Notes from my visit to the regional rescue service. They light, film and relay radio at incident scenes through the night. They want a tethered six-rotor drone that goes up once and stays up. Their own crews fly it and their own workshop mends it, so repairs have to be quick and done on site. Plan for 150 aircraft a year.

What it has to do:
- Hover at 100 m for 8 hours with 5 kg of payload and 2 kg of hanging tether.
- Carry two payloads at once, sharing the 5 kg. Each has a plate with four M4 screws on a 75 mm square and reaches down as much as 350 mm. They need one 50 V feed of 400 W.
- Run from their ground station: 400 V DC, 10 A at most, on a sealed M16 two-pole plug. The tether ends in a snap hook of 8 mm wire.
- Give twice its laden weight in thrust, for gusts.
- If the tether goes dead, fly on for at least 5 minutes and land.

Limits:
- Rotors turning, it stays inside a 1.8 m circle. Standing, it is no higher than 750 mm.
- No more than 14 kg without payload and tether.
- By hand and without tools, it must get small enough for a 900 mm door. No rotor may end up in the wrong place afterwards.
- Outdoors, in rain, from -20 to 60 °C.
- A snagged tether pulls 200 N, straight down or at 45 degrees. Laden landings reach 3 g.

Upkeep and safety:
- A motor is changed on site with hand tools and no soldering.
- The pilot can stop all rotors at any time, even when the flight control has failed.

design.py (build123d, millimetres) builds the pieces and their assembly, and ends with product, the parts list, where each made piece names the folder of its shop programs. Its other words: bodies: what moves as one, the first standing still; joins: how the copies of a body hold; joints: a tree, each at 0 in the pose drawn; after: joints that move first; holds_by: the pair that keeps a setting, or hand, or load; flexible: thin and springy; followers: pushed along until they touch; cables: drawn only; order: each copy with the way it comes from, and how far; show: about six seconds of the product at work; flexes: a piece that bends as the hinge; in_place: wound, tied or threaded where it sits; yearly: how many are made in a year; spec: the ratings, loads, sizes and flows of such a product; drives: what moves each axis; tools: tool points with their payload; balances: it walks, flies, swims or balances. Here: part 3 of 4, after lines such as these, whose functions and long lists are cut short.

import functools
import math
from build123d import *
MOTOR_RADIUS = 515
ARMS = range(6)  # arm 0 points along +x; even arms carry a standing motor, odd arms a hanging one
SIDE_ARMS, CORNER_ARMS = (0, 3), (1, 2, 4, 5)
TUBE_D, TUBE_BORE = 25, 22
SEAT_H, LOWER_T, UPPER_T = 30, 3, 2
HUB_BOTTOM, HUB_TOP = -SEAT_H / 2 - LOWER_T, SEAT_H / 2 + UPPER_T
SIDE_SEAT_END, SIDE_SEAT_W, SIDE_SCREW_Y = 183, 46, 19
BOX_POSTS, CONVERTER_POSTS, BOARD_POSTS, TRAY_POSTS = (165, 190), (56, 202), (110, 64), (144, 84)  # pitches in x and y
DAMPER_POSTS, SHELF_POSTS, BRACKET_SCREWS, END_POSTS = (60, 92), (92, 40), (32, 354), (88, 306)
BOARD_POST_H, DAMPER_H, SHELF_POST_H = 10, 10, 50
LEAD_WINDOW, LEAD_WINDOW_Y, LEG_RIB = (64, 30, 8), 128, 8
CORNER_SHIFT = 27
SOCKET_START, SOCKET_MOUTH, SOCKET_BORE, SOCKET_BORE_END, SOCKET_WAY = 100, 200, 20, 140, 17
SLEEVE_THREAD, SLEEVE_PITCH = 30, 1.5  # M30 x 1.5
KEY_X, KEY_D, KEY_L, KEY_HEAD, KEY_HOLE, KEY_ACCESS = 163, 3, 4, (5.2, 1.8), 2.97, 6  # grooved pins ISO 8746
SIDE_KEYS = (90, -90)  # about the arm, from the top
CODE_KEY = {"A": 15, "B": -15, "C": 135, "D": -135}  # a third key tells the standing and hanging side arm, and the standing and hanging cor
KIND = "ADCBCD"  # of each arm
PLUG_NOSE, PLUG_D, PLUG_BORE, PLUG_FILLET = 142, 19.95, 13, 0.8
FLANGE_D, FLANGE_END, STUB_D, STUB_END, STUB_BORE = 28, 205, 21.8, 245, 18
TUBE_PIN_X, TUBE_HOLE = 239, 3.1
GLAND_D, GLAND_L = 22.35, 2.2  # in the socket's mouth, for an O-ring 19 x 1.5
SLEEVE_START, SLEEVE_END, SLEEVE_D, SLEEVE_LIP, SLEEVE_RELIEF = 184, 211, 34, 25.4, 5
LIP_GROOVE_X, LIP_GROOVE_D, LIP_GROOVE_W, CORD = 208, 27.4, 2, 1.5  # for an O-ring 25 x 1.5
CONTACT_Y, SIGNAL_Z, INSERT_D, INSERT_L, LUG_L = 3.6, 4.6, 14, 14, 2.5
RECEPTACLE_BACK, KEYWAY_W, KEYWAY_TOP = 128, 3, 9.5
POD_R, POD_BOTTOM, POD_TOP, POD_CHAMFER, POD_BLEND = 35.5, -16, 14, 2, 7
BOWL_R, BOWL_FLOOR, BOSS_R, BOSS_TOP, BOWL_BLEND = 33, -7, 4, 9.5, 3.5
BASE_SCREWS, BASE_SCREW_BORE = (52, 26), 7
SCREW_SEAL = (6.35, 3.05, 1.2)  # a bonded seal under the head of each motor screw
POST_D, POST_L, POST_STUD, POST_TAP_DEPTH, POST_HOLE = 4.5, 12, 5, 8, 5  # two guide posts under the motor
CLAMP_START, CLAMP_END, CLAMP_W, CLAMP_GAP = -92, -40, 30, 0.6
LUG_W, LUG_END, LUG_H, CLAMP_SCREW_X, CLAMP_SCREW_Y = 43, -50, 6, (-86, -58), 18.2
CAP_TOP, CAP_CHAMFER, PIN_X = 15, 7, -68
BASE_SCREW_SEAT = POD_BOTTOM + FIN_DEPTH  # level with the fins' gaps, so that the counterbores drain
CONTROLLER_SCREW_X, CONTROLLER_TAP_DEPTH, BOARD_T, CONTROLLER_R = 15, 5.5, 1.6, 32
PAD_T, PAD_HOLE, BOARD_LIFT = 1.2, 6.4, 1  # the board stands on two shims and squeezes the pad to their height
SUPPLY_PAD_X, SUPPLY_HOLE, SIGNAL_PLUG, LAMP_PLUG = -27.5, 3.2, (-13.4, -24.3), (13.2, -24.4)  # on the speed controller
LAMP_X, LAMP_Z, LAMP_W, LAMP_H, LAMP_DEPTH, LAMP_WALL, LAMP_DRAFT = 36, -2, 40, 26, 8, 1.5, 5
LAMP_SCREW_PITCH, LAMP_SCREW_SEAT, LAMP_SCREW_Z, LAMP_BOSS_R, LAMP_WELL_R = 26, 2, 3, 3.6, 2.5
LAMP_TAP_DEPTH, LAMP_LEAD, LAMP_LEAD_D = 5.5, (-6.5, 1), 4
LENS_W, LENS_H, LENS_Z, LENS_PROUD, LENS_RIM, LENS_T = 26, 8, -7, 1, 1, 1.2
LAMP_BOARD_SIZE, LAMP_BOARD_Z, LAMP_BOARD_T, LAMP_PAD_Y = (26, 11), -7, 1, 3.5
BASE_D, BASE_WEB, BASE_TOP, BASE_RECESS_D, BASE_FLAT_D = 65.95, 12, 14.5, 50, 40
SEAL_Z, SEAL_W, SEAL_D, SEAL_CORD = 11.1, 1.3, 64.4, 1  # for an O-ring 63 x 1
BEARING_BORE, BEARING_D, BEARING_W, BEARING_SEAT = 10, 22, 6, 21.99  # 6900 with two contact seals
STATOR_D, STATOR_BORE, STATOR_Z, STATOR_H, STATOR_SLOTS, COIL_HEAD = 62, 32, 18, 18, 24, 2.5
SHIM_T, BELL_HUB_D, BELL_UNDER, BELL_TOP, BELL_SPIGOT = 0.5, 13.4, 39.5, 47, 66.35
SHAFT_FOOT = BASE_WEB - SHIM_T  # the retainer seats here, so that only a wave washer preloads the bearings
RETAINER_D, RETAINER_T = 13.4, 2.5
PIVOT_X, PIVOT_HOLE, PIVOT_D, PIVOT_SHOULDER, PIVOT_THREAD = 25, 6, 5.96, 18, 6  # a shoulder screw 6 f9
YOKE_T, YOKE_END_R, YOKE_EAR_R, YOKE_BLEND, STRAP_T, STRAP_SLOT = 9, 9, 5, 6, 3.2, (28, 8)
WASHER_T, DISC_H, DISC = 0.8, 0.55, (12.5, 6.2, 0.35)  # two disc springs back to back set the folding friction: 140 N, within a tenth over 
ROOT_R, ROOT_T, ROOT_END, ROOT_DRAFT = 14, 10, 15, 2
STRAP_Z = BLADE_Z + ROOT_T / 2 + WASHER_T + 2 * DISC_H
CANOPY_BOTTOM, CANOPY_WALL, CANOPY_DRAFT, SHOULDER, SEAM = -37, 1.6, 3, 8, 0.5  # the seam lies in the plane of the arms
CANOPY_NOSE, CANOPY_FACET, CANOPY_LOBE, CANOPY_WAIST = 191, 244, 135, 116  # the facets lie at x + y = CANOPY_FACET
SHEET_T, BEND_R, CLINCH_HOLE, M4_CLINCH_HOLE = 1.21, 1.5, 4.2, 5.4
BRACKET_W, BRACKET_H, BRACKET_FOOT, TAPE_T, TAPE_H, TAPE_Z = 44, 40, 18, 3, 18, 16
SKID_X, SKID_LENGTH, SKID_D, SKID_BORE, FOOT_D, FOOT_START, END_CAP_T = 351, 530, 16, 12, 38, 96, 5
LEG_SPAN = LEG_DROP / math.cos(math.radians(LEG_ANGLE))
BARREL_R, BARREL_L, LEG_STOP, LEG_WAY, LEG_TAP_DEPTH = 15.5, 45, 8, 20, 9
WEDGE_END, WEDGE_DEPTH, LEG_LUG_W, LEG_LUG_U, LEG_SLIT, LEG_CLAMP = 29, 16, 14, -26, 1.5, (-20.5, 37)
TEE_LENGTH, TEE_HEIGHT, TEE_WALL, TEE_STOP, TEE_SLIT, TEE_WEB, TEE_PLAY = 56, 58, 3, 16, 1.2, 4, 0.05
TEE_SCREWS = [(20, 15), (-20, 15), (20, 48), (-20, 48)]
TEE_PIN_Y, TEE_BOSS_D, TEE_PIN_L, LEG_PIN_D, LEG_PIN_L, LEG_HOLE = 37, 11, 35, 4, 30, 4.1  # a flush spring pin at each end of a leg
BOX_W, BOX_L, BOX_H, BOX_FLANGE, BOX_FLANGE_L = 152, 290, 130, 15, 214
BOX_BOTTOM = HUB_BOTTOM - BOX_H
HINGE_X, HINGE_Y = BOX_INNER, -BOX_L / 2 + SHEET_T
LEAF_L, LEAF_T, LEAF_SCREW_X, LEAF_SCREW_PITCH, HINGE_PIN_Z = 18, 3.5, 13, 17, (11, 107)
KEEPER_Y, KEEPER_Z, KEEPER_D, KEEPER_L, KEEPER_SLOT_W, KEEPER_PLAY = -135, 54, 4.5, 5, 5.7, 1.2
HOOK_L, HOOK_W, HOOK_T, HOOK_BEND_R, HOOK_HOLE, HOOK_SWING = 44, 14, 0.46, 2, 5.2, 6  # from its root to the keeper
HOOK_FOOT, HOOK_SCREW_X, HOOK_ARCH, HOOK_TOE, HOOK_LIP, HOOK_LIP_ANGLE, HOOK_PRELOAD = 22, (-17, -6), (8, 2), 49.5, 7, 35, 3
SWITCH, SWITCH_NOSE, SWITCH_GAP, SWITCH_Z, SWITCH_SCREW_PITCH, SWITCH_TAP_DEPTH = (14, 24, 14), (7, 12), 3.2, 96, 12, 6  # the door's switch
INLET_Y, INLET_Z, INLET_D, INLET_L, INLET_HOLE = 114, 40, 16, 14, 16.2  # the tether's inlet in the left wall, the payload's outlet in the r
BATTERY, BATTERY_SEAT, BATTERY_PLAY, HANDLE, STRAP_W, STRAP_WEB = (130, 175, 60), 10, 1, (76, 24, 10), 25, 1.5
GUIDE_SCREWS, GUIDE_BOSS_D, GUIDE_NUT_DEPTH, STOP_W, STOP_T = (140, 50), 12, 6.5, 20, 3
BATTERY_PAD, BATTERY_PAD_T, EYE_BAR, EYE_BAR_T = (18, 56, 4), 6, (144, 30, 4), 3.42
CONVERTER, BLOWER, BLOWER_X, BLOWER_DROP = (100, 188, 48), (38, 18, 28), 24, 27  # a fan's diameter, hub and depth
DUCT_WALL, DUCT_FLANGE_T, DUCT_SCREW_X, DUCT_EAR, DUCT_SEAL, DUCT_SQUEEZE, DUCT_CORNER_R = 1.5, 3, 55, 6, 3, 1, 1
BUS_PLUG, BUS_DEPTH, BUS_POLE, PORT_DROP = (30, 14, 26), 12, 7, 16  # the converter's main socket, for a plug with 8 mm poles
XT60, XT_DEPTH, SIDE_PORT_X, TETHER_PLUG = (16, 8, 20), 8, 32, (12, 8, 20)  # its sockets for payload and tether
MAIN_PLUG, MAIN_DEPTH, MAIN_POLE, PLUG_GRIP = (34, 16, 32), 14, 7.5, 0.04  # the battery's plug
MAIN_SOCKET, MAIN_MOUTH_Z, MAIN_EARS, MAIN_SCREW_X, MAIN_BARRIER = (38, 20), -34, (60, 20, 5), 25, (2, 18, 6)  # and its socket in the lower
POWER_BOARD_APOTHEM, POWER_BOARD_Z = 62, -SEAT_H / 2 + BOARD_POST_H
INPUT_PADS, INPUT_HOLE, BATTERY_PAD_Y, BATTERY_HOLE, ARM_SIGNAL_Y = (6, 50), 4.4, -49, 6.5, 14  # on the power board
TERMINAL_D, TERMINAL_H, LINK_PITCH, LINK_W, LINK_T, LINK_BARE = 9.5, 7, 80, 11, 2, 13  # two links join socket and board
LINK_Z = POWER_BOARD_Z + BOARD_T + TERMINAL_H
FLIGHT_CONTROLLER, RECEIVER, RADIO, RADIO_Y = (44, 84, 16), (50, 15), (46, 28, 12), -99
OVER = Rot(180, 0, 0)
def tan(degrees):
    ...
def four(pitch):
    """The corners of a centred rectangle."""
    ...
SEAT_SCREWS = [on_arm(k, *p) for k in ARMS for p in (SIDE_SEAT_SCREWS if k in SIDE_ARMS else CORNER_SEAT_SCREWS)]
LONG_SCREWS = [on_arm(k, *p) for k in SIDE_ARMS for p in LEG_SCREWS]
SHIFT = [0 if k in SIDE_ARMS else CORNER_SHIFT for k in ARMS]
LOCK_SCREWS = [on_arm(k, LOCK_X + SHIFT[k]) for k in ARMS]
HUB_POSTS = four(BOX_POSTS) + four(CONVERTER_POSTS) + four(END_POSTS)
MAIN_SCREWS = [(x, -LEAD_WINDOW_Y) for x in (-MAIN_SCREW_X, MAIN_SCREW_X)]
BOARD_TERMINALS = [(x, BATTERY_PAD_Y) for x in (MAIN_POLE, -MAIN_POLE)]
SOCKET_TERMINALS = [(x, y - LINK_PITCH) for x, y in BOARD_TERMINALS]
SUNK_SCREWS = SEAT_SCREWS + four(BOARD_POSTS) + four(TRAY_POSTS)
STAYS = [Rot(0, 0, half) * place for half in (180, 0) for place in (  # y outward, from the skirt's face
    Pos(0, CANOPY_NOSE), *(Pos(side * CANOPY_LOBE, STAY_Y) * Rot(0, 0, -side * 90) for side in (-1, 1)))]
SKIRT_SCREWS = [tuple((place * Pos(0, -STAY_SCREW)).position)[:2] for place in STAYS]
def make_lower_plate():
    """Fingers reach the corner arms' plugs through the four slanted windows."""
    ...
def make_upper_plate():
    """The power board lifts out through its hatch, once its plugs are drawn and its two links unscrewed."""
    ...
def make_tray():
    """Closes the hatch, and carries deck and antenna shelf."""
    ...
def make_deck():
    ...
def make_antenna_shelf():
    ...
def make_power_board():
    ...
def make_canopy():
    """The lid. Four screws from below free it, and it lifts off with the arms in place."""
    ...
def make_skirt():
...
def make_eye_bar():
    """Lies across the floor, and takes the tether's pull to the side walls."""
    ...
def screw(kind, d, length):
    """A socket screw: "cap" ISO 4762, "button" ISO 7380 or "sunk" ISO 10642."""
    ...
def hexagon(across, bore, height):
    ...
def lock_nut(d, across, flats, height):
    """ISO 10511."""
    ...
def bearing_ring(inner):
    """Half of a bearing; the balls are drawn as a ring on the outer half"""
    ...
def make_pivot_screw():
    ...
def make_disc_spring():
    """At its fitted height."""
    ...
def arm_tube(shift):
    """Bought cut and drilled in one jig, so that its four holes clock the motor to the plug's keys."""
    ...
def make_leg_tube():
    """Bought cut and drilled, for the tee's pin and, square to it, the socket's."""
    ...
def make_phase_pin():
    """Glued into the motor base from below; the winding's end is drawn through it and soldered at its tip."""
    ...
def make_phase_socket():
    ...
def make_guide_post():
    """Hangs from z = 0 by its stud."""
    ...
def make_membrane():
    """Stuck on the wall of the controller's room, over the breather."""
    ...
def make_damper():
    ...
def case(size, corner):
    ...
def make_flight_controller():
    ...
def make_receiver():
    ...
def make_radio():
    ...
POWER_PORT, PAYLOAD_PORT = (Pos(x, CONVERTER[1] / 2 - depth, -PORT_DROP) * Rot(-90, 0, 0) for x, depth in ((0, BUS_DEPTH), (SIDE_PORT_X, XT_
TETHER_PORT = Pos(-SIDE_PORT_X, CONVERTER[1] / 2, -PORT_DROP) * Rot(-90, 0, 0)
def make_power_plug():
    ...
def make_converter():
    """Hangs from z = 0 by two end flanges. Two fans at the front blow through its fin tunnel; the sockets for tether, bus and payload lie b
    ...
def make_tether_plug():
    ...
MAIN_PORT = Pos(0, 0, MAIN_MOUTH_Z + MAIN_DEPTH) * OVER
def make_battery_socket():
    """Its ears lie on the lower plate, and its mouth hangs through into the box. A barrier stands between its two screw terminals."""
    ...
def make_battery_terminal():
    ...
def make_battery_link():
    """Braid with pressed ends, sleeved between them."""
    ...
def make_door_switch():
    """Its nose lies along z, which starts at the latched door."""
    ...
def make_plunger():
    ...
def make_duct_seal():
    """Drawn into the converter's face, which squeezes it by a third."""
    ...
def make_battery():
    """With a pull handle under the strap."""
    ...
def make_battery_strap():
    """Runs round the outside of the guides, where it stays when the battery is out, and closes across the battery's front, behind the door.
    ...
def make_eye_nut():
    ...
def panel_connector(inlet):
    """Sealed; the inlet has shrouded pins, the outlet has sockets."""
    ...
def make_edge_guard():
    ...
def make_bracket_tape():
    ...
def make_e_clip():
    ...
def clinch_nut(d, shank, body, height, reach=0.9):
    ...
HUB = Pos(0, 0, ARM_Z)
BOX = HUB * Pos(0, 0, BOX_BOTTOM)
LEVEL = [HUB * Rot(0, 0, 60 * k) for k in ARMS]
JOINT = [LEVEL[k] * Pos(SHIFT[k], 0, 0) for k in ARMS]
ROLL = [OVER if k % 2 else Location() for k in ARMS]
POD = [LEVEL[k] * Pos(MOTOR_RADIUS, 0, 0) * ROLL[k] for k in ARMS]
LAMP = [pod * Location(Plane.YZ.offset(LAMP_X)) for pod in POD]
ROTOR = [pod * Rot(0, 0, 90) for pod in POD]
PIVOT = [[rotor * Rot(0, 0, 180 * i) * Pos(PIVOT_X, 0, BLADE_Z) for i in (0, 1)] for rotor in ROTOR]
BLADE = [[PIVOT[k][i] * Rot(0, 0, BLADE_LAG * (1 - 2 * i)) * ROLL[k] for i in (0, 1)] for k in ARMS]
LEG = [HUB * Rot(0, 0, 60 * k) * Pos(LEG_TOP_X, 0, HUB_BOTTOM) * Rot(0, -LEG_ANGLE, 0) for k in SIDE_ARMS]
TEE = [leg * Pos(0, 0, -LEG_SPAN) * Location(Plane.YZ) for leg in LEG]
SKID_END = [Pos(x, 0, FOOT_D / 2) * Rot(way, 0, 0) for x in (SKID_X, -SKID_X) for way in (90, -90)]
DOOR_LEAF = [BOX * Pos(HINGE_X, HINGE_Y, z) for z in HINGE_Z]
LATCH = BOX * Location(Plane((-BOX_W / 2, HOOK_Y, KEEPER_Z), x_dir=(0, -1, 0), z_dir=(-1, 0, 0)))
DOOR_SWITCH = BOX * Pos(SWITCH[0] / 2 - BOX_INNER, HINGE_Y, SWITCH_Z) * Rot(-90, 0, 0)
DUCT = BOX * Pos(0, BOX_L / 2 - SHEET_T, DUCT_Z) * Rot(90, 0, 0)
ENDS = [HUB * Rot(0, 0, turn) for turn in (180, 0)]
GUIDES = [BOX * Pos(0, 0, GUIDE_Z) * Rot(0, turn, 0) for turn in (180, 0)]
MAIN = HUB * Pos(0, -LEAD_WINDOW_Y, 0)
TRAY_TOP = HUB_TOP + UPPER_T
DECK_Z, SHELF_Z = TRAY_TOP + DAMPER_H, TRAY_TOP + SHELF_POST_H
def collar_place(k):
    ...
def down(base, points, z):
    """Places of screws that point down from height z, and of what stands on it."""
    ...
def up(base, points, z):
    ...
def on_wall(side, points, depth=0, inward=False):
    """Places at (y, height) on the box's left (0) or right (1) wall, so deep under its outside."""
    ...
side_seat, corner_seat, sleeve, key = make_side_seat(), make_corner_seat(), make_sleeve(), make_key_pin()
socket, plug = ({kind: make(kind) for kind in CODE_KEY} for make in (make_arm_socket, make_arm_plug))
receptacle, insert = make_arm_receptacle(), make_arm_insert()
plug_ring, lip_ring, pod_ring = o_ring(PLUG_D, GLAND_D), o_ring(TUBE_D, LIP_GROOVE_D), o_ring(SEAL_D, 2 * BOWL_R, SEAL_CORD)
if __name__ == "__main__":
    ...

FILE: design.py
    skirt, stay, collar, bracket, tape = make_skirt(), make_skirt_stay(), make_collar(), make_canopy_bracket(), make_bracket_tape()
    guard, guide, battery_pad, radio = make_edge_guard(), make_battery_guide(), make_battery_pad(), make_radio()
    side_tube, corner_tube, cap = arm_tube(0), arm_tube(CORNER_SHIFT), make_clamp_cap()
    pod, bell, yoke = ([make(hand) for hand in (0, 1)] for make in (make_pod, make_bell, make_yoke))
    pad, controller, housing, lens, lamp_board = make_thermal_pad(), make_controller_board(), make_lamp_housing(), make_lens(), make_lamp_board()
    base, stator, magnets, ring = make_motor_base(), make_stator(), make_magnet_ring(), make_flux_ring()
    shaft, retainer, strap, pivot_screw = make_shaft(), make_retainer(), make_strap(), make_pivot_screw()
    anticlockwise, clockwise, bush = make_anticlockwise_blade(), make_clockwise_blade(), make_blade_bush()
    phase_pin, phase_socket, guide_post, screw_seal, membrane = make_phase_pin(), make_phase_socket(), make_guide_post(), tube(*SCREW_SEAL), make_membrane()
    terminal, link, m5x8 = make_battery_terminal(), make_battery_link(), screw("button", 5, 8)
    outer_ring, inner_ring, shim = bearing_ring(inner=False), bearing_ring(inner=True), tube(13, BEARING_BORE + 0.1, SHIM_T)
    leg_socket, tee, foot, end_cap, leaf = make_leg_socket(), make_tee(), make_foot_sleeve(), make_end_cap(), make_hinge_leaf()
    leg_tube, skid_tube = make_leg_tube(), tube(SKID_D, SKID_BORE, SKID_LENGTH)
    leg_pin, tee_pin = (tube(LEG_PIN_D + 0.04, 2.4, length) for length in (LEG_PIN_L, TEE_PIN_L))  # drawn without their slits
    hub_post, board_post, shelf_post, damper = hexagon(5.5, 3, SEAT_H), hexagon(5.5, 3, BOARD_POST_H), hexagon(5.5, 3, SHELF_POST_H), make_damper()
    blade_washer, disc_spring, preload_washer = tube(2 * YOKE_END_R, 6.2, WASHER_T), make_disc_spring(), tube(13.4, BEARING_BORE + 0.2, SHIM_T)
    nut, inlet_nut, e_clip = lock_nut(3, 5.5, 2.4, 4), hexagon(19, INLET_D, 3), make_e_clip()
    clinch, m4_clinch = clinch_nut(3, CLINCH_HOLE, 6.3, 1.5), clinch_nut(4, M4_CLINCH_HOLE, 7.9, 2)
    broaching_nut = clinch_nut(3, CLINCH_HOLE + 0.08, 5.6, 1.5, reach=1.5)  # its knurl is drawn as a tight fit
    washer, board_shim = tube(7, 3.2, 0.5), tube(6, 3.1, BOARD_LIFT)
    m3x5, m3x6, m3x8, m3x10 = (screw("button", 3, length) for length in (5, 6, 8, 10))
    sunk, cap_12, cap_14, cap_25, cap_40 = screw("sunk", 3, 8), *(screw("cap", 3, length) for length in (12, 14, 25, 40))
    m4x8, m4x10, leg_screw, yoke_screw, lamp_screw = *(screw("button", 4, length) for length in (8, 10)), *(screw("cap", 4, length) for length in (14, 16)), screw("cap", 2.5, 6)

    assembly = Compound(children=[
        HUB * Pos(0, 0, HUB_BOTTOM) * make_lower_plate(),  # Lower plate-1
        HUB * Pos(0, 0, SEAT_H / 2) * make_upper_plate(),  # Upper plate-1
        *[LEVEL[k] * side_seat for k in SIDE_ARMS],  # Side seat
        *[LEVEL[k] * corner_seat for k in CORNER_ARMS],  # Corner seat
        *[at * sunk for at in up(HUB, SUNK_SCREWS, HUB_BOTTOM + 0.09)],  # Lower plate screw, thread lock
        *[at * m3x8 for at in down(HUB, SEAT_SCREWS + HUB_POSTS, HUB_TOP)],  # Upper plate screw, thread lock
        *[at * hub_post for at in down(HUB, HUB_POSTS + four(TRAY_POSTS), -SEAT_H / 2)],  # Hub standoff
        *[HUB * Pos(0, LEAD_WINDOW_Y, HUB_BOTTOM + LOWER_T / 2) * Rot(0, 0, turn) * Pos(0, LEAD_WINDOW[1] / 2) * guard for turn in (180, 0)],  # Edge guard
        MAIN * make_battery_socket(),  # Battery socket-1
        *[at * m3x8 for at in up(HUB, MAIN_SCREWS, HUB_BOTTOM)],  # Battery socket screw, thread lock
        *[at * board_post for at in down(HUB, four(BOARD_POSTS), -SEAT_H / 2)],  # Board post
        HUB * Pos(0, 0, POWER_BOARD_Z) * make_power_board(),  # Power board-1
        *[at * m3x6 for at in down(HUB, four(BOARD_POSTS), POWER_BOARD_Z + BOARD_T)],  # Board screw, thread lock
        *[at * terminal for at in down(HUB, BOARD_TERMINALS, LINK_Z - TERMINAL_H)],  # Battery terminal
        *[at * Pos(0, -LINK_PITCH / 2) * link for at in down(HUB, BOARD_TERMINALS, LINK_Z)],  # Battery link
        *[at * m5x8 for at in down(HUB, BOARD_TERMINALS + SOCKET_TERMINALS, LINK_Z + LINK_T)],  # Link screw, thread lock
        HUB * Pos(0, 0, HUB_TOP) * make_tray(),  # Tray-1
        *[at * m3x8 for at in down(HUB, four(TRAY_POSTS), TRAY_TOP)],  # Tray screw, thread lock
        *[at * damper for at in down(HUB, four(DAMPER_POSTS), TRAY_TOP)],  # Damper
        *[at * nut for at in up(HUB, four(DAMPER_POSTS), HUB_TOP)],  # Damper nut
        HUB * Pos(0, 0, DECK_Z) * make_deck(),  # Deck-1
        *[at * m3x6 for at in down(HUB, four(DAMPER_POSTS), DECK_Z + UPPER_T)],  # Deck screw, thread lock
        HUB * Pos(0, 0, DECK_Z + UPPER_T) * make_flight_controller(),  # Flight controller-1
        *[at * shelf_post for at in down(HUB, four(SHELF_POSTS), TRAY_TOP)],  # Shelf standoff
        *[at * m3x8 for at in up(HUB, four(SHELF_POSTS), HUB_TOP) + down(HUB, four(SHELF_POSTS), SHELF_Z + UPPER_T)],  # Shelf screw, thread lock
        HUB * Pos(0, 0, SHELF_Z) * make_antenna_shelf(),  # Antenna shelf-1
        HUB * Pos(0, 0, SHELF_Z + UPPER_T) * make_receiver(),  # Satellite receiver-1
        HUB * Pos(0, RADIO_Y, HUB_TOP) * radio,  # Radio-1
        ENDS[0] * Pos(0, RADIO_Y, HUB_TOP) * radio,  # Stop receiver-1

        HUB * make_canopy(),  # Canopy-1
        *[at * Pos(0, CANOPY_NOSE - CANOPY_WALL - TAPE_Z * tan(CANOPY_DRAFT), TAPE_Z) * Rot(90 + CANOPY_DRAFT, 0, 0) * tape for at in ENDS],  # Bracket tape
        *[at * Pos(0, 0, -SEAT_H / 2) * bracket for at in ENDS],  # Canopy bracket
        *[at * clinch for at in down(HUB, four(BRACKET_SCREWS), SHEET_T - SEAT_H / 2)],  # Bracket nut
        *[at * m3x6 for at in up(HUB, four(BRACKET_SCREWS), HUB_BOTTOM)],  # Canopy screw, thread lock
        *[at * skirt for at in ENDS],  # Skirt
        *[HUB * at * stay for at in STAYS],  # Skirt stay
        *[at * m3x8 for at in up(HUB, SKIRT_SCREWS, HUB_BOTTOM - SHEET_T)],  # Skirt screw, thread lock
        *[at * broaching_nut for at in down(HUB, SKIRT_SCREWS, -SEAT_H / 2)],  # Skirt nut
        *[collar_place(k) * collar for k in CORNER_ARMS],  # Collar

        *[JOINT[k] * socket["A"] for k in ARMS if KIND[k] == "A"],  # Arm socket A
        *[JOINT[k] * socket["B"] for k in ARMS if KIND[k] == "B"],  # Arm socket B
        *[JOINT[k] * socket["C"] for k in ARMS if KIND[k] == "C"],  # Arm socket C
        *[JOINT[k] * socket["D"] for k in ARMS if KIND[k] == "D"],  # Arm socket D
        *[at * m4x10 for at in up(HUB, LOCK_SCREWS, HUB_BOTTOM)],  # Socket screw, thread lock
        *[JOINT[k] * Rot(angle, 0, 0) * Pos(KEY_X, 0, TUBE_D / 2) * key for k in ARMS for angle in keys(KIND[k])],  # Key pin
        *[at * receptacle for at in JOINT],  # Arm receptacle
        *[at * insert for at in JOINT],  # Arm connector
        *[JOINT[k] * plug["A"] for k in ARMS if KIND[k] == "A"],  # Arm plug A
        *[JOINT[k] * plug["B"] for k in ARMS if KIND[k] == "B"],  # Arm plug B
        *[JOINT[k] * plug["C"] for k in ARMS if KIND[k] == "C"],  # Arm plug C
        *[JOINT[k] * plug["D"] for k in ARMS if KIND[k] == "D"],  # Arm plug D
        *[at * Pos(SOCKET_MOUTH - GLAND_L + CORD / 2 + 0.1, 0, 0) * Rot(0, 90, 0) * plug_ring for at in JOINT],  # Plug O-ring
        *[at * sleeve for at in JOINT],  # Sleeve
        *[at * Pos(LIP_GROOVE_X, 0, 0) * Rot(0, 90, 0) * lip_ring for at in JOINT],  # Sleeve O-ring
        *[LEVEL[k] * ROLL[k] * side_tube for k in SIDE_ARMS],  # Side arm tube
        *[LEVEL[k] * ROLL[k] * corner_tube for k in CORNER_ARMS],  # Corner arm tube
        *[at * Rot(angle, 0, 0) * Pos(TUBE_PIN_X, 0, TUBE_D / 2) * key for at in JOINT for angle in SIDE_KEYS],  # Tube pin

        *[at * pod[0] for at in POD[0::2]],  # Pod CCW
        *[at * pod[1] for at in POD[1::2]],  # Pod CW
        *[at * cap for at in POD],  # Clamp cap
        *[at * cap_12 for place in POD for at in up(place, CLAMP_SCREWS, -LUG_H)],  # Clamp screw, thread lock
        *[at * Pos(PIN_X, 0, POD_BOTTOM) * OVER * m3x6 for at in POD],  # Pin screw, thread lock
        *[at * Pos(PIN_X, 0, CAP_TOP) * m3x5 for at in POD],  # Cap pin screw, thread lock
        *[at * membrane for at in POD],  # Breather membrane
        *[at * Pos(0, 0, BOWL_FLOOR) * pad for at in POD],  # Thermal pad
        *[at * board_shim for place in POD for at in down(place, CONTROLLER_SCREWS, BOWL_FLOOR)],  # Board shim
        *[at * Pos(0, 0, BOWL_FLOOR + BOARD_LIFT) * controller for at in POD],  # Speed controller board
        *[at * m3x6 for place in POD for at in down(place, CONTROLLER_SCREWS, CONTROLLER_TOP)],  # Controller screw, thread lock
        *[at * phase_socket for place in POD for at in down(place, PHASE_LEADS, CONTROLLER_TOP)],  # Phase socket
        *[at * Pos(0, LAMP_BOARD_Z, 0) * lamp_board for at in LAMP],  # Lamp board
        *[at * housing for at in LAMP],  # Lamp housing
        *[at * Pos(0, LENS_Z, LAMP_DEPTH - LAMP_WALL) * lens for at in LAMP],  # Lens
        *[at * lamp_screw for place in LAMP for at in down(place, LAMP_SCREWS, LAMP_SCREW_SEAT)],  # Lamp screw, nylon patch

        *[at * base for at in POD],  # Motor base
        *[at * Pos(0, 0, SEAL_Z + SEAL_W / 2) * pod_ring for at in POD],  # Pod O-ring
        *[at * phase_pin for place in POD for at in down(place, PHASE_LEADS, 0)],  # Phase pin
        *[at * guide_post for k in ARMS for at in down(POD[k], POSTS[k % 2], BOSS_TOP)],  # Guide post, thread lock
        *[at * screw_seal for place in POD for at in up(place, four(BASE_SCREWS), BASE_SCREW_SEAT)],  # Bonded seal
        *[at * cap_25 for k in ARMS for at in up(POD[k], PLAIN_SCREWS[k % 2], BASE_SCREW_SEAT - SCREW_SEAL[2])],  # Motor screw, thread lock
        *[at * cap_14 for k in ARMS for at in up(POD[k], POSTS[k % 2], BASE_SCREW_SEAT - SCREW_SEAL[2])],  # Post screw, thread lock
        *[at * Pos(0, 0, STATOR_Z) * stator for at in POD],  # Motor stator
        *[at * Pos(0, 0, z) * outer_ring for at in POD for z in BEARING_Z],  # Bearing outer ring
        *[at * Pos(0, 0, z) * inner_ring for at in POD for z in BEARING_Z],  # Bearing inner ring
        *[ROTOR[k] * Pos(0, 0, THRUST_SIDE[k % 2]) * shim for k in ARMS],  # Shim
        *[ROTOR[k] * Pos(0, 0, THRUST_SIDE[1 - k % 2]) * preload_washer for k in ARMS],  # Preload washer
        *[at * shaft for at in ROTOR],  # Shaft
        *[at * bell[0] for at in ROTOR[0::2]],  # Bell CCW
        *[at * bell[1] for at in ROTOR[1::2]],  # Bell CW
        *[at * ring for at in ROTOR],  # Flux ring
        *[at * Pos(0, 0, STATOR_Z) * magnets for at in ROTOR],  # Motor magnet ring
        *[at * Pos(0, 0, SHAFT_FOOT) * retainer for at in ROTOR],  # Retainer
        *[at * Pos(0, 0, SHAFT_FOOT - RETAINER_T) * OVER * m4x8 for at in ROTOR],  # Retainer screw, thread lock

        *[at * Pos(0, 0, BELL_TOP) * yoke[0] for at in ROTOR[0::2]],  # Yoke CCW
        *[at * Pos(0, 0, BELL_TOP) * yoke[1] for at in ROTOR[1::2]],  # Yoke CW
        *[at * yoke_screw for k in ARMS for at in down(ROTOR[k], HUB_SCREWS[k % 2], BELL_TOP + YOKE_T)],  # Yoke screw, thread lock
        *[at * Pos(0, 0, z) * blade_washer for pair in PIVOT for at in pair for z in (-ROOT_T / 2 - WASHER_T, ROOT_T / 2)],  # Blade washer
        *[at * anticlockwise for pair in BLADE[0::2] for at in pair],  # Propeller blade CCW
        *[at * clockwise for pair in BLADE[1::2] for at in pair],  # Propeller blade CW
        *[at * bush for pair in BLADE for at in pair],  # Blade bush
        *[at * Pos(0, 0, ROOT_T / 2 + WASHER_T) * half * disc_spring for pair in PIVOT for at in pair for half in (Location(), Pos(0, 0, 2 * DISC_H) * OVER)],  # Blade disc spring
        *[at * Pos(0, 0, STRAP_Z) * strap for at in ROTOR],  # Hub strap
        *[at * pivot_screw for place in ROTOR for at in down(place, PIVOTS, STRAP_Z + STRAP_T)],  # Pivot screw, thread lock

        *[at * leg_socket for at in LEG],  # Leg socket
        *[at * cap_40 for at in down(HUB, LONG_SCREWS, HUB_TOP)],  # Leg socket screw, thread lock
        *[at * Pos(LEG_CLAMP[0], -LEG_LUG_W / 2, -LEG_CLAMP[1]) * Rot(90, 0, 0) * leg_screw for at in LEG],  # Leg clamp screw, thread lock
        *[at * Pos(0, 0, TEE_STOP - LEG_SPAN) * leg_tube for at in LEG],  # Leg tube
        *[at * Pos(0, LEG_PIN_L / 2, -LEG_CLAMP[1]) * Rot(90, 0, 0) * leg_pin for at in LEG],  # Leg pin
        *[at * tee for at in TEE],  # Tee
        *[at * Pos(0, TEE_PIN_Y, -TEE_PIN_L / 2) * tee_pin for at in TEE],  # Tee pin
        *[at * washer for place in TEE for at in down(place, TEE_SCREWS, TEE_WEB) + up(place, TEE_SCREWS, -TEE_WEB)],  # Tee washer
        *[at * cap_14 for place in TEE for at in down(place, TEE_SCREWS, TEE_WEB + 0.5)],  # Tee screw
        *[at * nut for place in TEE for at in up(place, TEE_SCREWS, -TEE_WEB - 0.5)],  # Tee nut
        *[at * Pos(0, 0, -SKID_LENGTH / 2) * skid_tube for at in SKID_END[0::2]],  # Skid tube
        *[at * Pos(0, 0, FOOT_START) * foot for at in SKID_END],  # Foot sleeve
        *[at * Pos(0, 0, SKID_LENGTH / 2) * end_cap for at in SKID_END],  # End cap

        HUB * Pos(0, 0, HUB_BOTTOM) * make_converter(),  # Tether converter-1
        HUB * Pos(0, 0, HUB_BOTTOM) * POWER_PORT * make_power_plug(),  # Power plug-1
        HUB * Pos(0, 0, HUB_BOTTOM) * TETHER_PORT * make_tether_plug(),  # Tether plug-1
        HUB * Pos(0, 0, HUB_BOTTOM) * PAYLOAD_PORT * case(XT60, 3),  # Payload plug-1
        *[at * m3x10 for at in up(HUB, four(BOX_POSTS) + four(END_POSTS), HUB_BOTTOM - SHEET_T) + up(HUB, four(CONVERTER_POSTS), HUB_BOTTOM - 2)],  # Hanger screw, thread lock
        BOX * make_box(),  # Box-1
        *[at * m4_clinch for at in down(BOX, PAYLOAD_NUTS, SHEET_T)],  # Payload nut
        BOX * make_rear_wall(),  # Rear wall-1
        *[at * clinch for side in (0, 1) for at in on_wall(side, SIDE_HOLES[:2], 2 * SHEET_T, inward=True)],  # Wall nut
        *[at * m3x6 for side in (0, 1) for at in on_wall(side, SIDE_HOLES[:2])],  # Wall screw, thread lock
        DUCT * make_exhaust_duct(),  # Exhaust duct-1
        DUCT * Pos(0, 0, DUCT_L) * make_duct_seal(),  # Duct seal-1
        *[at * m3x10 for at in up(DUCT, DUCT_SCREWS, -SHEET_T)],  # Duct screw
        *[at * nut for at in down(DUCT, DUCT_SCREWS, DUCT_FLANGE_T)],  # Duct nut
        BOX * Rot(0, 0, 180) * make_lintel(),  # Lintel-1
        BOX * make_door(),  # Door-1
        *[at * leaf for at in DOOR_LEAF + [at * Rot(0, 0, -90) * OVER for at in DOOR_LEAF]],  # Hinge leaf
        *[BOX * Pos(HINGE_X - LEAF_SCREW_X, -BOX_L / 2, z) * Rot(90, 0, 0) * m3x5 for z in LEAF_SCREW_Z],  # Door screw, thread lock
        *[BOX * Pos(BOX_W / 2, HINGE_Y + LEAF_SCREW_X, z) * Rot(0, 90, 0) * m3x5 for z in LEAF_SCREW_Z],  # Hinge screw, thread lock
        BOX * Pos(HINGE_X, HINGE_Y, 0) * make_hinge_pin(),  # Hinge pin-1
        *[BOX * Pos(HINGE_X, HINGE_Y, z + 0.05) * Rot(0, 0, 135) * e_clip for z in CLIP_Z],  # Pin clip
        BOX * Pos(RETURN_X, KEEPER_Y, KEEPER_Z) * Rot(0, -90, 0) * tube(KEEPER_D, 3, KEEPER_L),  # Keeper-1
        BOX * Pos(RETURN_X + SHEET_T, KEEPER_Y, KEEPER_Z) * Rot(0, 90, 0) * m3x6,  # Keeper screw, thread lock-1
        LATCH * make_hook(),  # Hook-1
        *[LATCH * Pos(x, 0, HOOK_T) * m3x5 for x in HOOK_SCREW_X],  # Hook screw, thread lock
        *[LATCH * Pos(x, 0, -SHEET_T) * OVER * clinch for x in HOOK_SCREW_X],  # Hook nut
        DOOR_SWITCH * make_door_switch(),  # Door switch-1
        DOOR_SWITCH * make_plunger(),  # Door switch plunger-1
        *[at * m3x6 for at in on_wall(0, SWITCH_SCREWS)],  # Switch screw, thread lock
        BOX * make_eye_nut(),  # Tether eye-1
        BOX * Pos(0, 0, SHEET_T) * make_eye_bar(),  # Eye bar-1
        BOX * Pos(0, 0, SHEET_T + EYE_BAR_T) * screw("button", 6, 12),  # Eye screw, thread lock-1
        on_wall(0, [(INLET_Y, INLET_Z)], inward=True)[0] * panel_connector(inlet=True),  # Tether inlet-1
        on_wall(1, [(INLET_Y, INLET_Z)], inward=True)[0] * panel_connector(inlet=False),  # Payload outlet-1
        *[at * inlet_nut for side in (0, 1) for at in on_wall(side, [(INLET_Y, INLET_Z)], SHEET_T, inward=True)],  # Inlet nut
        *[at * guide for at in GUIDES],  # Battery guide
        *[at * m3x8 for side in (0, 1) for at in on_wall(side, SIDE_HOLES[2:])],  # Guide screw
        *[at * nut for side in (0, 1) for at in on_wall(side, SIDE_HOLES[2:], BOX_W / 2 - GUIDE_X - GUIDE_NUT_DEPTH, inward=True)],  # Guide nut
        *[at * Pos(GUIDE_X - STOP_W / 2, STOP_Y) * Rot(90, 0, 0) * battery_pad for at in GUIDES],  # Battery pad
        BOX * Pos(0, 0, SHEET_T + BATTERY_SEAT) * make_battery(),  # Battery-1
        GUIDES[1] * make_battery_strap(),  # Battery strap-1
        MAIN * MAIN_PORT * case(MAIN_PLUG, 3),  # Battery plug-1
    ])


# ---------------------------------------------------------------- product

def of(name, k=0, each=1):
    """The copies of a piece that belong to unit k, where every unit has so many."""
    return [f"{name}-{k * each + i + 1}" for i in range(each)]


def one(name, k=0):
    return of(name, k)[0]


def locked(name, k=0, each=1):
    return of(name + ", thread lock", k, each)


def spot(place, *point):
    return [round(v, 2) for v in (place * Pos(*point)).position]


def way(place, *direction):
    return [round(v, 4) for v in (place * Pos(*direction)).position - place.position]


def put(copies, place=HUB, direction=(0, 0, 1), travel=60):
    return {"put": [copies] if isinstance(copies, str) else copies, "from": way(place, *direction), "travel": travel}


def group(name, first, *steps):
    return {"group": name, "steps": [{"put": [first]}, *steps]}


def made(folder, material, finish, **more):
    return {"folder": folder, "material": material, "finish": finish, **more}


def thread(male, d, pitch, start, end):
    return {"male": male, "d": d, "pitch": pitch, "from": list(start), "to": list(end)}


def standoff(height, grams):
    return {"bought": f"hex standoff M3 x {height}, female, aluminium", "material": ALLOY, "finish": ANODISED,
            "grams": grams, "threads": [thread(False, 3, 0.5, (0, 0, 0), (0, 0, height))]}


def carbon_tube(outer, bore, length, work="cut"):
    return {"bought": f"roll-wrapped carbon fibre tube {outer} x {bore}, {work} to {length:.0f}", "material": "carbon fibre", "finish": "#38383a plastic",
            "grams": round(math.pi / 4 * (outer ** 2 - bore ** 2) * length * 1.55e-3)}


def panel_mount(kind):
    return {"bought": f"panel connector M16, IP67, keyed, {kind}", "material": "PA6-GF30 V0", "finish": BLACK, "grams": 12, "threads": [thread(True, INLET_D, 1, (0, 0, 0), (0, 0, INLET_L))]}


def cable(d, colour, place, *stations):
    return {"d": d, "finish": f"{colour} rubber", "through": [["frame", spot(place, *point), way(place, *direction)] for point, direction in stations]}


UP, DOWN, OUT, IN, FRONT, BACK = (0, 0, 1), (0, 0, -1), (1, 0, 0), (-1, 0, 0), (0, -1, 0), (0, 1, 0)
ALLOY, STRONG_ALLOY, SHEET_ALLOY = "aluminium 6061-T6", "aluminium 7075-T6", "aluminium 5052-H32"
LAMINATE = "phenolic laminate"
ANODISED, CARBON, BLACK = "black anodised", "#303032 plastic", "black plastic"

PLUNGER_SWITCH = "sealed plunger switch IP67, 30 V 0.1 A, normally open, 4 N, shuts in the last 2 mm of 6, with a lead to a JST GH plug"
MOTOR = "frameless brushless outrunner motor 6218, 24 slots, 28 magnets, 150 KV, 50 V, 2400 W peak, sensorless"
ARM_TUBE = [one("Side arm tube", SIDE_ARMS.index(k)) if k in SIDE_ARMS else one("Corner arm tube", CORNER_ARMS.index(k)) for k in ARMS]
BLADES = [of("Propeller blade CW" if k % 2 else "Propeller blade CCW", k // 2, 2) for k in ARMS]
WASHERS = [of("Blade washer", k, 4) for k in ARMS]
HANDS = ("CCW", "CW")  # of the standing and the hanging rotors
PODS, BELLS, YOKES = ([one(f"{name} {HANDS[k % 2]}", k // 2) for k in ARMS] for name in ("Pod", "Bell", "Yoke"))
SOCKET, PLUG = ([one(f"{half} {kind}", KIND[:k].count(kind)) for k, kind in enumerate(KIND)] for half in ("Arm socket", "Arm plug"))
GROOVED_PIN = {"bought": "round-head grooved pin ISO 8746 3 x 4", "material": "stainless steel 303", "finish": "stainless steel", "grams": 0.4}


def arm_joins(k):
    """The inner rings slide on the shaft."""
    glued = [("Lens", "Lamp housing"), ("Motor stator", "Motor base"), ("Motor magnet ring", "Flux ring")]
    return [*([one(a, k), one(b, k), "glue"] for a, b in glued), *([one(piece, k), PODS[k], "glue"] for piece in ("Lamp board", "Breather membrane")),
            [one("Flux ring", k), BELLS[k], "glue"], [one("Shaft", k), BELLS[k], "press"],
            [one("Arm receptacle", k), SOCKET[k], "glue"], [one("Arm connector", k), PLUG[k], "glue"], [PLUG[k], ARM_TUBE[k], "glue"],
            *([half, ARM_TUBE[k], "clamp"] for half in (PODS[k], one("Clamp cap", k))),
            *([key, SOCKET[k], "press"] for key in of("Key pin", k, 3)), *([pin, PLUG[k], "press"] for pin in of("Tube pin", k, 2)),
            *([pin, one("Motor base", k), "glue"] for pin in of("Phase pin", k, 3)),
            *([socket, one("Speed controller board", k), "solder"] for socket in of("Phase socket", k, 3)),
            *([ring, one("Motor base", k), "press"] for ring in of("Bearing outer ring", k, 2)),
            *([blade, bush, "overmould"] for blade, bush in zip(BLADES[k], of("Blade bush", k, 2)))]


def leg_joins(k):
    return [[one("Leg socket", k), one("Leg tube", k), "clamp"], [one("Leg pin", k), one("Leg socket", k), "press"], [one("Tee pin", k), one("Tee", k), "press"],
            *([one("Tee", k), one(pipe, k), "clamp"] for pipe in ("Leg tube", "Skid tube")),
            *([foot, one("Skid tube", k), "glue"] for foot in of("Foot sleeve", k, 2) + of("End cap", k, 2))]


def pin_steps(pins, k, angles):
    return [put(pin, LEVEL[k] * Rot(angle, 0, 0), UP, 18) for pin, angle in zip(pins, angles)]


def socket_steps(k):
    """The receptacle's leads get their plugs once they are drawn through the socket."""
    collar = [put(one("Collar", CORNER_ARMS.index(k)), LEVEL[k], IN, 70)] if k in CORNER_ARMS else []
    return [group(f"socket {k + 1}", SOCKET[k], put(one("Arm receptacle", k), LEVEL[k], OUT, 80), *collar),
            put(f"@socket {k + 1}", LEVEL[k], OUT, 110), put(locked("Socket screw", k), HUB, DOWN, 20), *pin_steps(of("Key pin", k, 3), k, keys(KIND[k]))]


def leg_steps(k):
    feet, caps = of("Foot sleeve", k, 2), of("End cap", k, 2)
    return [group(f"leg {k + 1}", one("Tee", k), put(one("Skid tube", k), HUB, FRONT, 300), put(one("Leg tube", k), LEG[k], UP, 50),
                  put(one("Tee pin", k), TEE[k], UP, 45), put(of("Tee washer", 2 * k, 4), TEE[k], UP, 20), put(of("Tee washer", 2 * k + 1, 4), TEE[k], DOWN, 20),
                  put(of("Tee screw", k, 4), TEE[k], UP, 20), put(of("Tee nut", k, 4), TEE[k], DOWN, 20),
                  *(put(piece, HUB, side, 200) for pair in (feet, caps) for piece, side in zip(pair, (FRONT, BACK))),
                  put(one("Leg socket", k), LEG[k], UP, 50), put(one("Leg pin", k), LEG[k], FRONT, 40), put(locked("Leg clamp screw", k), LEG[k], FRONT, 30)),
            put(f"@leg {k + 1}", HUB, DOWN, 60), put(locked("Leg socket screw", k, 4), HUB, UP, 45)]


def arm_steps(k):
    n, pod, rings = k + 1, POD[k], list(zip(of("Bearing outer ring", k, 2), of("Bearing inner ring", k, 2)))
    lower, upper = [one("Shim", k), one("Preload washer", k)][::-1 if k % 2 else 1]
    rotor = group(f"bell {n}", BELLS[k], put(one("Shaft", k), pod, UP, 40), group(f"ring {n}", one("Flux ring", k), put(one("Motor magnet ring", k), pod, UP, 30)),
                  put(f"@ring {n}", pod, DOWN, 35), put(upper, pod, DOWN, 30))
    motor = group(f"motor {n}", one("Motor base", k), put(list(rings[0]), pod, DOWN, 15), put(list(rings[1]), pod, UP, 15),
                  put(of("Phase pin", k, 3), pod, DOWN, 15), put(locked("Guide post", k, 2), pod, DOWN, 15),
                  put(one("Motor stator", k), pod, UP, 30), rotor, put(f"@bell {n}", pod, UP, 35),
                  put(lower, pod, DOWN, 20), put(one("Retainer", k), pod, DOWN, 20), put(locked("Retainer screw", k), pod, DOWN, 25), put(one("Pod O-ring", k), pod, DOWN, 20))
    lamp = group(f"lamp {n}", one("Lamp housing", k), put(one("Lens", k), pod, IN, 15))
    boom = group(f"tube {n}", PLUG[k], put(one("Plug O-ring", k), pod, IN, 65), put(one("Arm connector", k), pod, IN, 25),
                 group(f"sleeve {n}", one("Sleeve", k), put(one("Sleeve O-ring", k), pod, OUT, 10)), put(f"@sleeve {n}", pod, OUT, 70), put(ARM_TUBE[k], pod, OUT, 50),
                 *pin_steps(of("Tube pin", k, 2), k, SIDE_KEYS))
    return [group(f"arm {n}", PODS[k], {"put": [one("Breather membrane", k)], "path": [way(pod, 0, 5, 0), way(pod, 0, 0, 20)]},
                  put(one("Thermal pad", k), pod, UP, 30), put(of("Board shim", k, 2), pod, UP, 30),
                  group(f"controller {n}", one("Speed controller board", k), put(of("Phase socket", k, 3), pod, UP, 20)), put(f"@controller {n}", pod, UP, 30),
                  put(locked("Controller screw", k, 2), pod, UP, 30), put(one("Lamp board", k), pod, OUT, 10), lamp, put(f"@lamp {n}", pod, OUT, 15),
                  put(of("Lamp screw, nylon patch", k, 2), pod, OUT, 15), boom, put(f"@tube {n}", pod, IN, 60), put(locked("Pin screw", k), pod, DOWN, 15),
                  put(one("Clamp cap", k), pod, UP, 25), put(locked("Cap pin screw", k), pod, UP, 15), put(locked("Clamp screw", k, 4), pod, DOWN, 25),
                  motor, put(f"@motor {n}", pod, UP, 20), put(of("Bonded seal", k, 4), pod, DOWN, 15), put(locked("Motor screw", k, 2) + locked("Post screw", k, 2), pod, DOWN, 35)),
            put(f"@arm {n}", pod, OUT, 80)]


def propeller_steps(k):
    """A propeller is built and balanced on the bench, and then goes on its motor with two screws."""
    pod, names = POD[k], [f"blade {k + 1}{side}" for side in "ab"]
    return [group(f"propeller {k + 1}", YOKES[k], put(WASHERS[k][0::2], pod, UP, 10),
                  *(group(name, bush, put(blade, pod, UP, 20)) for name, bush, blade in zip(names, of("Blade bush", k, 2), BLADES[k])), put(["@" + name for name in names], pod, UP, 20),
                  put(WASHERS[k][1::2], pod, UP, 10), *(put(of("Blade disc spring", k, 4)[i::2], pod, UP, 10) for i in (0, 1)),
                  put(one("Hub strap", k), pod, UP, 15), put(locked("Pivot screw", k, 2), pod, UP, 30)),
            put(f"@propeller {k + 1}", pod, UP, 20), put(locked("Yoke screw", k, 2), pod, UP, 35)]


def guide_steps(side):
    inward, outward = ((OUT, IN), (IN, OUT))[side]
    return [group(f"guide {side + 1}", one("Battery guide", side), put(of("Guide nut", side, 4), HUB, inward, 25), put(one("Battery pad", side), HUB, inward, 25)),
            {"put": [f"@guide {side + 1}"], "path": [[5 * inward[0], 0, 0], [0, 0, 140]]}, put(of("Guide screw", side, 4), HUB, outward, 15)]


def in_tube(k, y, z):
    """A lead's stations from the arm connector to the pod. All connectors stand alike, plus at +y, so the leads of a hanging arm take half a twist."""
    start, stub = (x + SHIFT[k] - MOTOR_RADIUS for x in (PLUG_NOSE + INSERT_L, STUB_END))
    rolls = [(start, 1), *((stub + (CLAMP_START - stub) * i / 4, 1 - i / 4) for i in range(5)), (-BOWL_R, 0)]
    return [(tuple((Rot(180 * (k % 2) * roll, 0, 0) * Pos(x, y, z)).position), OUT) for x, roll in rolls]


def arm_cables(k):
    hub, pod, board = LEVEL[k], POD[k], CONTROLLER_TOP
    socket, edge, top = RECEPTACLE_BACK + SHIFT[k], POWER_BOARD_APOTHEM - 4, POWER_BOARD_Z + BOARD_T
    poles = list(zip(("red", "black"), (CONTACT_Y, -CONTACT_Y)))
    return [*(cable(4.5, colour, hub, ((edge, y, top + 3), OUT), ((SOCKET_START - 5, y, 0), OUT), ((socket, y, 0), OUT)) for colour, y in poles),
            cable(2, "white", hub, ((edge, ARM_SIGNAL_Y, top + 2), OUT), ((78, 10, SIGNAL_Z), (1, -0.7, 0)), ((SOCKET_START - 5, 0, SIGNAL_Z), OUT), ((socket, 0, SIGNAL_Z), OUT)),
            *(cable(4.5, colour, pod, *in_tube(k, y, 0), ((SUPPLY_PAD_X, y, board + 3.4), (1, 0, -0.35))) for colour, y in poles),
            cable(2, "white", pod, *in_tube(k, 0, SIGNAL_Z), ((-18, -1, 5), (1, -0.2, 0)), ((-7.5, -13, 5), FRONT), ((-9.5, -21, 5), (-0.6, -0.7, -0.2)), ((*SIGNAL_PLUG, board + 3), DOWN)),
            *(cable(5.4, "orange", pod, ((x, y, BASE_TOP), UP), ((x, y, STATOR_Z - COIL_HEAD), UP)) for x, y in PHASE_LEADS),
            cable(1.4, "black", pod, ((*LAMP_PLUG, board + 3), UP), ((9.5, -21, 4), (-0.6, 0.7, 0.1)), ((7.7, -13, 3), BACK), ((15, *LAMP_LEAD), OUT), ((BOWL_R, *LAMP_LEAD), OUT),
                  ((LAMP_X - 1, *LAMP_LEAD), OUT), ((LAMP_X + 2.5, LAMP_LEAD[0], LAMP_BOARD_Z + LAMP_PAD_Y), DOWN))]


PORT_Y, PORT_Z, BOARD_TOP = CONVERTER[1] / 2 - BUS_DEPTH, HUB_BOTTOM - PORT_DROP, POWER_BOARD_Z + BOARD_T
PLUG_Y, BATTERY_Z, CONTROLLER_Z = PORT_Y + BUS_PLUG[2], BOX_BOTTOM + 63, DECK_Z + UPPER_T + 8
MAIN_POLES = (("red", MAIN_POLE), ("black", -MAIN_POLE))


def wall_lead(side, colour, start):
    """From a plug behind the converter, round the duct, to the connector in the left (-1) or right (1) wall."""
    bend, back, low = 15, BOX_W / 2 - INLET_L, BOX_BOTTOM + INLET_Z
    stations = [((SIDE_PORT_X, start, PORT_Z), BACK), ((SIDE_PORT_X + bend, start + bend, PORT_Z), OUT), ((SIDE_PORT_X + 2 * bend, start + bend, PORT_Z - bend), DOWN),
                ((back - bend, INLET_Y, low + bend), DOWN), ((back, INLET_Y, low), OUT)]
    return cable(4, colour, HUB, *(((side * x, y, z), (side * dx, dy, dz)) for (x, y, z), (dx, dy, dz) in stations))


product = {
    "name": "Tethered utility hexacopter",
    "yearly": 150,
    "balances": True,
    "pieces": {
        "Lower plate": made("lower_plate", LAMINATE, CARBON),
        "Upper plate": made("upper_plate", LAMINATE, CARBON),
        "Tray": made("tray", LAMINATE, CARBON),
        "Deck": made("deck", LAMINATE, CARBON),
        "Antenna shelf": made("antenna_shelf", LAMINATE, CARBON),
        "Side seat": made("side_seat", ALLOY, ANODISED),
        "Corner seat": made("corner_seat", ALLOY, ANODISED),
        "Power board": made("power_board", "FR4", "green plastic"),
        "Canopy": made("canopy", "ASA", "white plastic"),
        "Skirt": made("skirt", "ASA", "white plastic"),
        "Canopy bracket": made("canopy_bracket", SHEET_ALLOY, "aluminium"),
        "Skirt stay": made("skirt_stay", SHEET_ALLOY, "aluminium"),
        "Collar": made("collar", "rubber EPDM", "black rubber"),
        **{f"Arm socket {kind}": made(f"arm_socket_{kind.lower()}", STRONG_ALLOY, ANODISED,
                                      threads=[thread(True, SLEEVE_THREAD, SLEEVE_PITCH, (SOCKET_MOUTH, 0, 0), (SIDE_SEAT_END, 0, 0))]) for kind in CODE_KEY},
        **{f"Arm plug {kind}": made(f"arm_plug_{kind.lower()}", STRONG_ALLOY, ANODISED) for kind in CODE_KEY},
        "Sleeve": made("sleeve", ALLOY, ANODISED, threads=[thread(False, SLEEVE_THREAD, SLEEVE_PITCH, (SLEEVE_START, 0, 0), (FLANGE_END - SLEEVE_RELIEF, 0, 0))]),
        **{f"Pod {hand}": made(f"pod_{hand.lower()}", ALLOY, ANODISED) for hand in HANDS},
        "Clamp cap": made("clamp_cap", ALLOY, ANODISED),
        "Thermal pad": made("thermal_pad", "silicone", "grey rubber"),
        "Speed controller board": made("speed_controller_board", "FR4", "green plastic"),
        "Lamp board": made("lamp_board", "FR4", BLACK),
        "Lamp housing": made("lamp_housing", "PC", BLACK),
        "Lens": made("lens", "PC", "clear"),
        "Motor base": made("motor_base", ALLOY, ANODISED),
        "Shaft": made("shaft", "stainless steel 420", "stainless steel"),
        **{f"Bell {hand}": made(f"bell_{hand.lower()}", ALLOY, ANODISED) for hand in HANDS},
        "Flux ring": made("flux_ring", "mild steel S235", "black paint"),
        "Retainer": made("retainer", "stainless steel 303", "stainless steel"),
        **{f"Yoke {hand}": made(f"yoke_{hand.lower()}", STRONG_ALLOY, ANODISED) for hand in HANDS},
        "Hub strap": made("hub_strap", STRONG_ALLOY, ANODISED),
        "Propeller blade CCW": made("blade_ccw", "PA6-GF30", "#6a6a6c plastic"),
        "Propeller blade CW": made("blade_cw", "PA6-GF30", "#6a6a6c plastic"),
        "Blade bush": made("blade_bush", STRONG_ALLOY, ANODISED),
        "Leg socket": made("leg_socket", ALLOY, ANODISED),
        "Tee": made("tee", "PA12", BLACK),
        "Foot sleeve": made("foot_sleeve", "foam", "#505052 rubber"),
        "End cap": made("end_cap", "rubber EPDM", "black rubber"),
        "Box": made("box", SHEET_ALLOY, ANODISED),
        "Rear wall": made("rear_wall", SHEET_ALLOY, ANODISED),
        "Lintel": made("lintel", SHEET_ALLOY, ANODISED),
        "Door": made("door", SHEET_ALLOY, ANODISED),
        "Hinge leaf": made("hinge_leaf", ALLOY, "aluminium"),
        "Hinge pin": made("hinge_pin", "stainless steel 303", "stainless steel"),
        "Hook": made("hook", "stainless spring steel 301", "stainless steel", flexible=True),
        "Battery guide": made("battery_guide", "PA12", BLACK),
        "Battery pad": made("battery_pad", "foam", "black rubber"),
        "Eye bar": made("eye_bar", ALLOY, "aluminium"),
        "Exhaust duct": made("exhaust_duct", "PA12", BLACK),

        "Side arm tube": carbon_tube(TUBE_D, TUBE_BORE, MOTOR_RADIUS + CLAMP_END - FLANGE_END, "drilled and cut"),
        "Corner arm tube": carbon_tube(TUBE_D, TUBE_BORE, MOTOR_RADIUS + CLAMP_END - FLANGE_END - CORNER_SHIFT, "drilled and cut"),
        "Leg tube": carbon_tube(TUBE_D, TUBE_BORE, LEG_SPAN - LEG_STOP - TEE_STOP, "drilled and cut"),
        "Skid tube": carbon_tube(SKID_D, SKID_BORE, SKID_LENGTH),
        "Motor stator": {"bought": MOTOR, "finish": "copper", "grams": 175},
        "Motor magnet ring": {"bought": MOTOR, "finish": "nickel", "grams": 42},
        "Bearing outer ring": {"bought": "BEARING 6900"},  # ordered as 6900-2RS, since its seals close the controller's room
        "Bearing inner ring": {"bought": "BEARING 6900"},
        "Shim": {"bought": "shim ring 10 x 13 x 0.5, from a set of 0.5 to 1 in steps of 0.05", "material": "stainless steel 304", "finish": "stainless steel", "grams": 0.2},
        "Preload washer": {"bought": "wave washer 10.2 x 13.4 x 0.25, 0.8 free, 40 N at 0.5", "material": "stainless spring steel 301", "finish": "stainless steel", "grams": 0.1},  # drawn flat
        "Phase pin": {"bought": "insulated bullet pin 3.5 mm, 60 A, hollow, with feed-through sleeve", "material": "brass C360", "finish": "gold", "grams": 1.2},
        "Phase socket": {"bought": "bullet socket 3.5 mm, 60 A, for boards, with floating lamellae", "material": "brass C360", "finish": "gold", "grams": 0.7},
        "Guide post, thread lock": {"bought": "round spacer M3, male and female, 4.5 x 12, stud 5", "material": "stainless steel 303", "finish": "stainless steel", "grams": 1.3,
                                    "threads": [thread(True, 3, 0.5, (0, 0, 0), (0, 0, POST_STUD)), thread(False, 3, 0.5, (0, 0, -POST_L), (0, 0, POST_TAP_DEPTH - POST_L))]},
        "Bonded seal": {"bought": "bonded seal M3, 3.05 x 6.35 x 1.2, stainless ring with NBR lip", "material": "stainless steel 316", "finish": "stainless steel", "grams": 0.15},  # drawn as one ring
        "Breather membrane": {"bought": "self-adhesive vent patch 7 mm, IP67, membrane on polyester fleece", "material": "fabric", "finish": "white plastic", "grams": 0.02},
        "Board shim": {"bought": "shim ring 3 x 6 x 1", "material": "stainless steel 304", "finish": "stainless steel", "grams": 0.2},
        "Plug O-ring": {"bought": "ORING 19x1.5"},
        "Pod O-ring": {"bought": "ORING 63x1"},
        "Sleeve O-ring": {"bought": "ORING 25x1.5"},
        "Bracket tape": {"bought": "double-sided acrylic foam tape 3 mm, cut to 44 x 18", "material": "foam", "finish": "grey rubber", "grams": 1.7},
        "Edge guard": {"bought": "rubber edge channel for 3 mm plate, cut to 44", "material": "rubber EPDM", "finish": "black rubber", "grams": 1},
        "Power plug": {"bought": "anti-spark plug, 2 poles of 8 mm, 110 A lasting, keyed", "material": "PA6 V0", "finish": "yellow plastic", "grams": 17},
        "Payload plug": {"bought": "XT60 plug, 30 A lasting, keyed", "material": "PA6 V0", "finish": "yellow plastic", "grams": 4},
        "Battery plug": {"bought": "anti-spark plug, 2 poles of 10 mm, 200 A lasting, 400 A for 10 s, keyed", "material": "PA6 V0", "finish": BLACK, "grams": 30},
        "Battery socket": {"bought": "anti-spark panel socket, 2 poles of 10 mm, 200 A lasting, 400 A for 10 s, keyed, with M5 terminals", "material": "PA6 V0", "finish": BLACK, "grams": 40,
                           "threads": [*(thread(False, 3, 0.5, (x, 0, -SEAT_H / 2), (x, 0, MAIN_EARS[2] - SEAT_H / 2)) for x, _ in MAIN_SCREWS),
                                       *(thread(False, 5, 0.8, (x, y + LEAD_WINDOW_Y, LINK_Z), (x, y + LEAD_WINDOW_Y, LINK_Z - TERMINAL_H - 1)) for x, y in SOCKET_TERMINALS)]},
        "Battery terminal": {"bought": "solder-in screw terminal M5 for boards, 9.5 x 7, 180 A lasting", "material": "brass C360", "finish": "nickel", "grams": 3.2,
                             "threads": [thread(False, 5, 0.8, (0, 0, TERMINAL_H), (0, 0, 0.2 - BOARD_T))]},
        "Battery link": {"bought": "sleeved copper braid link 16 mm2, 80 between two M5 holes, 130 A lasting", "material": "copper", "finish": "copper", "grams": 16},
        "Tether plug": {"bought": "circular plug M12, IP67, keyed, 2 poles, 600 V 10 A", "material": "PA6-GF30 V0", "finish": BLACK, "grams": 8,
                        "threads": [thread(True, TETHER_PLUG[0], 1, (0, 0, 0), (0, 0, -TETHER_PLUG[1]))]},
        "Arm receptacle": {"bought": "circular connector insert, 2 x 60 A + 3 signal, floating contacts, keyed, female, with leads to an XT60 and a JST GH plug", "material": "PBT-GF30", "finish": "yellow plastic", "grams": 9},
        "Arm connector": {"bought": "circular connector insert, 2 x 60 A + 3 signal, keyed, male", "material": "PBT-GF30", "finish": "yellow plastic", "grams": 7},
        "Blade washer": {"bought": "acetal thrust washer 6.2 x 18 x 0.8", "material": "acetal (POM)", "finish": BLACK, "grams": 0.25},
        "Blade disc spring": {"bought": "disc spring DIN 2093 C 12.5 x 6.2 x 0.35, 0.8 free, stainless", "material": "stainless spring steel 301", "finish": "stainless steel", "grams": 0.25},
        "Pivot screw, thread lock": {"bought": "low-head shoulder screw 6 x 18, M5, class 12.9", "material": "alloy steel 42CrMo4", "finish": "blackened steel", "grams": 6,
                                     "threads": [thread(True, 5, 0.8, (0, 0, -PIVOT_SHOULDER), (0, 0, -PIVOT_SHOULDER - PIVOT_THREAD))]},
        "Hub standoff": standoff(SEAT_H, 1.6),
        "Shelf standoff": standoff(SHELF_POST_H, 2.6),
        "Board post": standoff(BOARD_POST_H, 0.5),
        "Damper": {"bought": "silicone bobbin damper 10 x 10, M3 male and female", "material": "silicone", "finish": "blue rubber", "grams": 2,
                   "threads": [thread(True, 3, 0.5, (0, 0, 0), (0, 0, -7)), thread(False, 3, 0.5, (0, 0, DAMPER_H), (0, 0, DAMPER_H - 5))]},
        "Flight controller": {"bought": "flight controller 5 V 3 W with gyros, accelerometers and barometer", "finish": "dark grey plastic", "grams": 70},
        "Satellite receiver": {"bought": "GNSS receiver with compass 5 V 1 W", "finish": BLACK, "grams": 35},
        "Radio": {"bought": "control and telemetry radio 5 V 2 W with stub antenna", "finish": BLACK, "grams": 30},
        "Stop receiver": {"bought": "emergency stop radio receiver 5 V 0.5 W with latching relay and stub antenna", "finish": "orange plastic", "grams": 30},
        "Door switch": {"bought": PLUNGER_SWITCH, "material": "PBT-GF30", "finish": BLACK, "grams": 9,
                        "threads": [thread(False, 3, 0.5, (-SWITCH[0] / 2, 0, y - HINGE_Y), (SWITCH_TAP_DEPTH - SWITCH[0] / 2, 0, y - HINGE_Y)) for y, _ in SWITCH_SCREWS]},
        "Door switch plunger": {"bought": PLUNGER_SWITCH, "material": "stainless steel 303", "finish": "stainless steel", "grams": 1},
        "Duct seal": {"bought": "self-adhesive EPDM foam strip 3 x 3, cut to 220", "material": "foam", "finish": "black rubber", "grams": 0.3},
        "Tether converter": {"bought": "airborne tether converter 400 V to 50 V 3500 W, isolated, potted to IP65, with input fuse, limits of 10 A in and 70 A out, output diode, "
                                       "a second outlet with a self-resetting limit of 10 A, and two fans",
                             "finish": "aluminium", "grams": 770, "threads": [thread(False, TETHER_PLUG[0], 1, spot(TETHER_PORT, 0, 0, 0), spot(TETHER_PORT, 0, 0, -TETHER_PLUG[1] - 1))]},
        "Battery": {"bought": "lithium polymer battery 12S 44.4 V 10 Ah, 25 C lasting, 50 C for 10 s, with protection, balancer, charge limiter, fuse, thermistor and handle",
                    "finish": "#20406a plastic", "grams": 2700},
        "Battery strap": {"bought": "hook-and-loop webbing strap 25 x 750", "material": "fabric", "finish": "black fabric", "grams": 19, "flexible": True},
        "Tether eye": {"bought": "eye nut M6, eye 28 x 16", "material": "stainless steel 316", "finish": "stainless steel", "grams": 27,
                       "threads": [thread(False, 6, 1, (0, 0, 0), (0, 0, -9))]},
        "Tether inlet": panel_mount("2 pins, 600 V 10 A"),
        "Payload outlet": panel_mount("2 sockets, 60 V 10 A"),
        "Inlet nut": {"bought": "panel nut M16 x 1", "material": "PA6-GF30", "finish": BLACK, "grams": 1, "threads": [thread(False, INLET_D, 1, (0, 0, 0), (0, 0, 3))]},
        "Key pin": GROOVED_PIN,
        "Tube pin": {**GROOVED_PIN, "finish": "blackened steel"},
        **{name: {"bought": f"spring pin ISO 8752 {LEG_PIN_D} x {length}", "material": "stainless spring steel 301", "finish": "blackened steel", "grams": 2}
           for name, length in (("Leg pin", LEG_PIN_L), ("Tee pin", TEE_PIN_L))},
        "Keeper": {"bought": "round threaded spacer M3, 4.5 x 5", "material": "stainless steel 303", "finish": "stainless steel", "grams": 0.4,
                   "threads": [thread(False, 3, 0.5, (0, 0, 0), (0, 0, KEEPER_L))]},
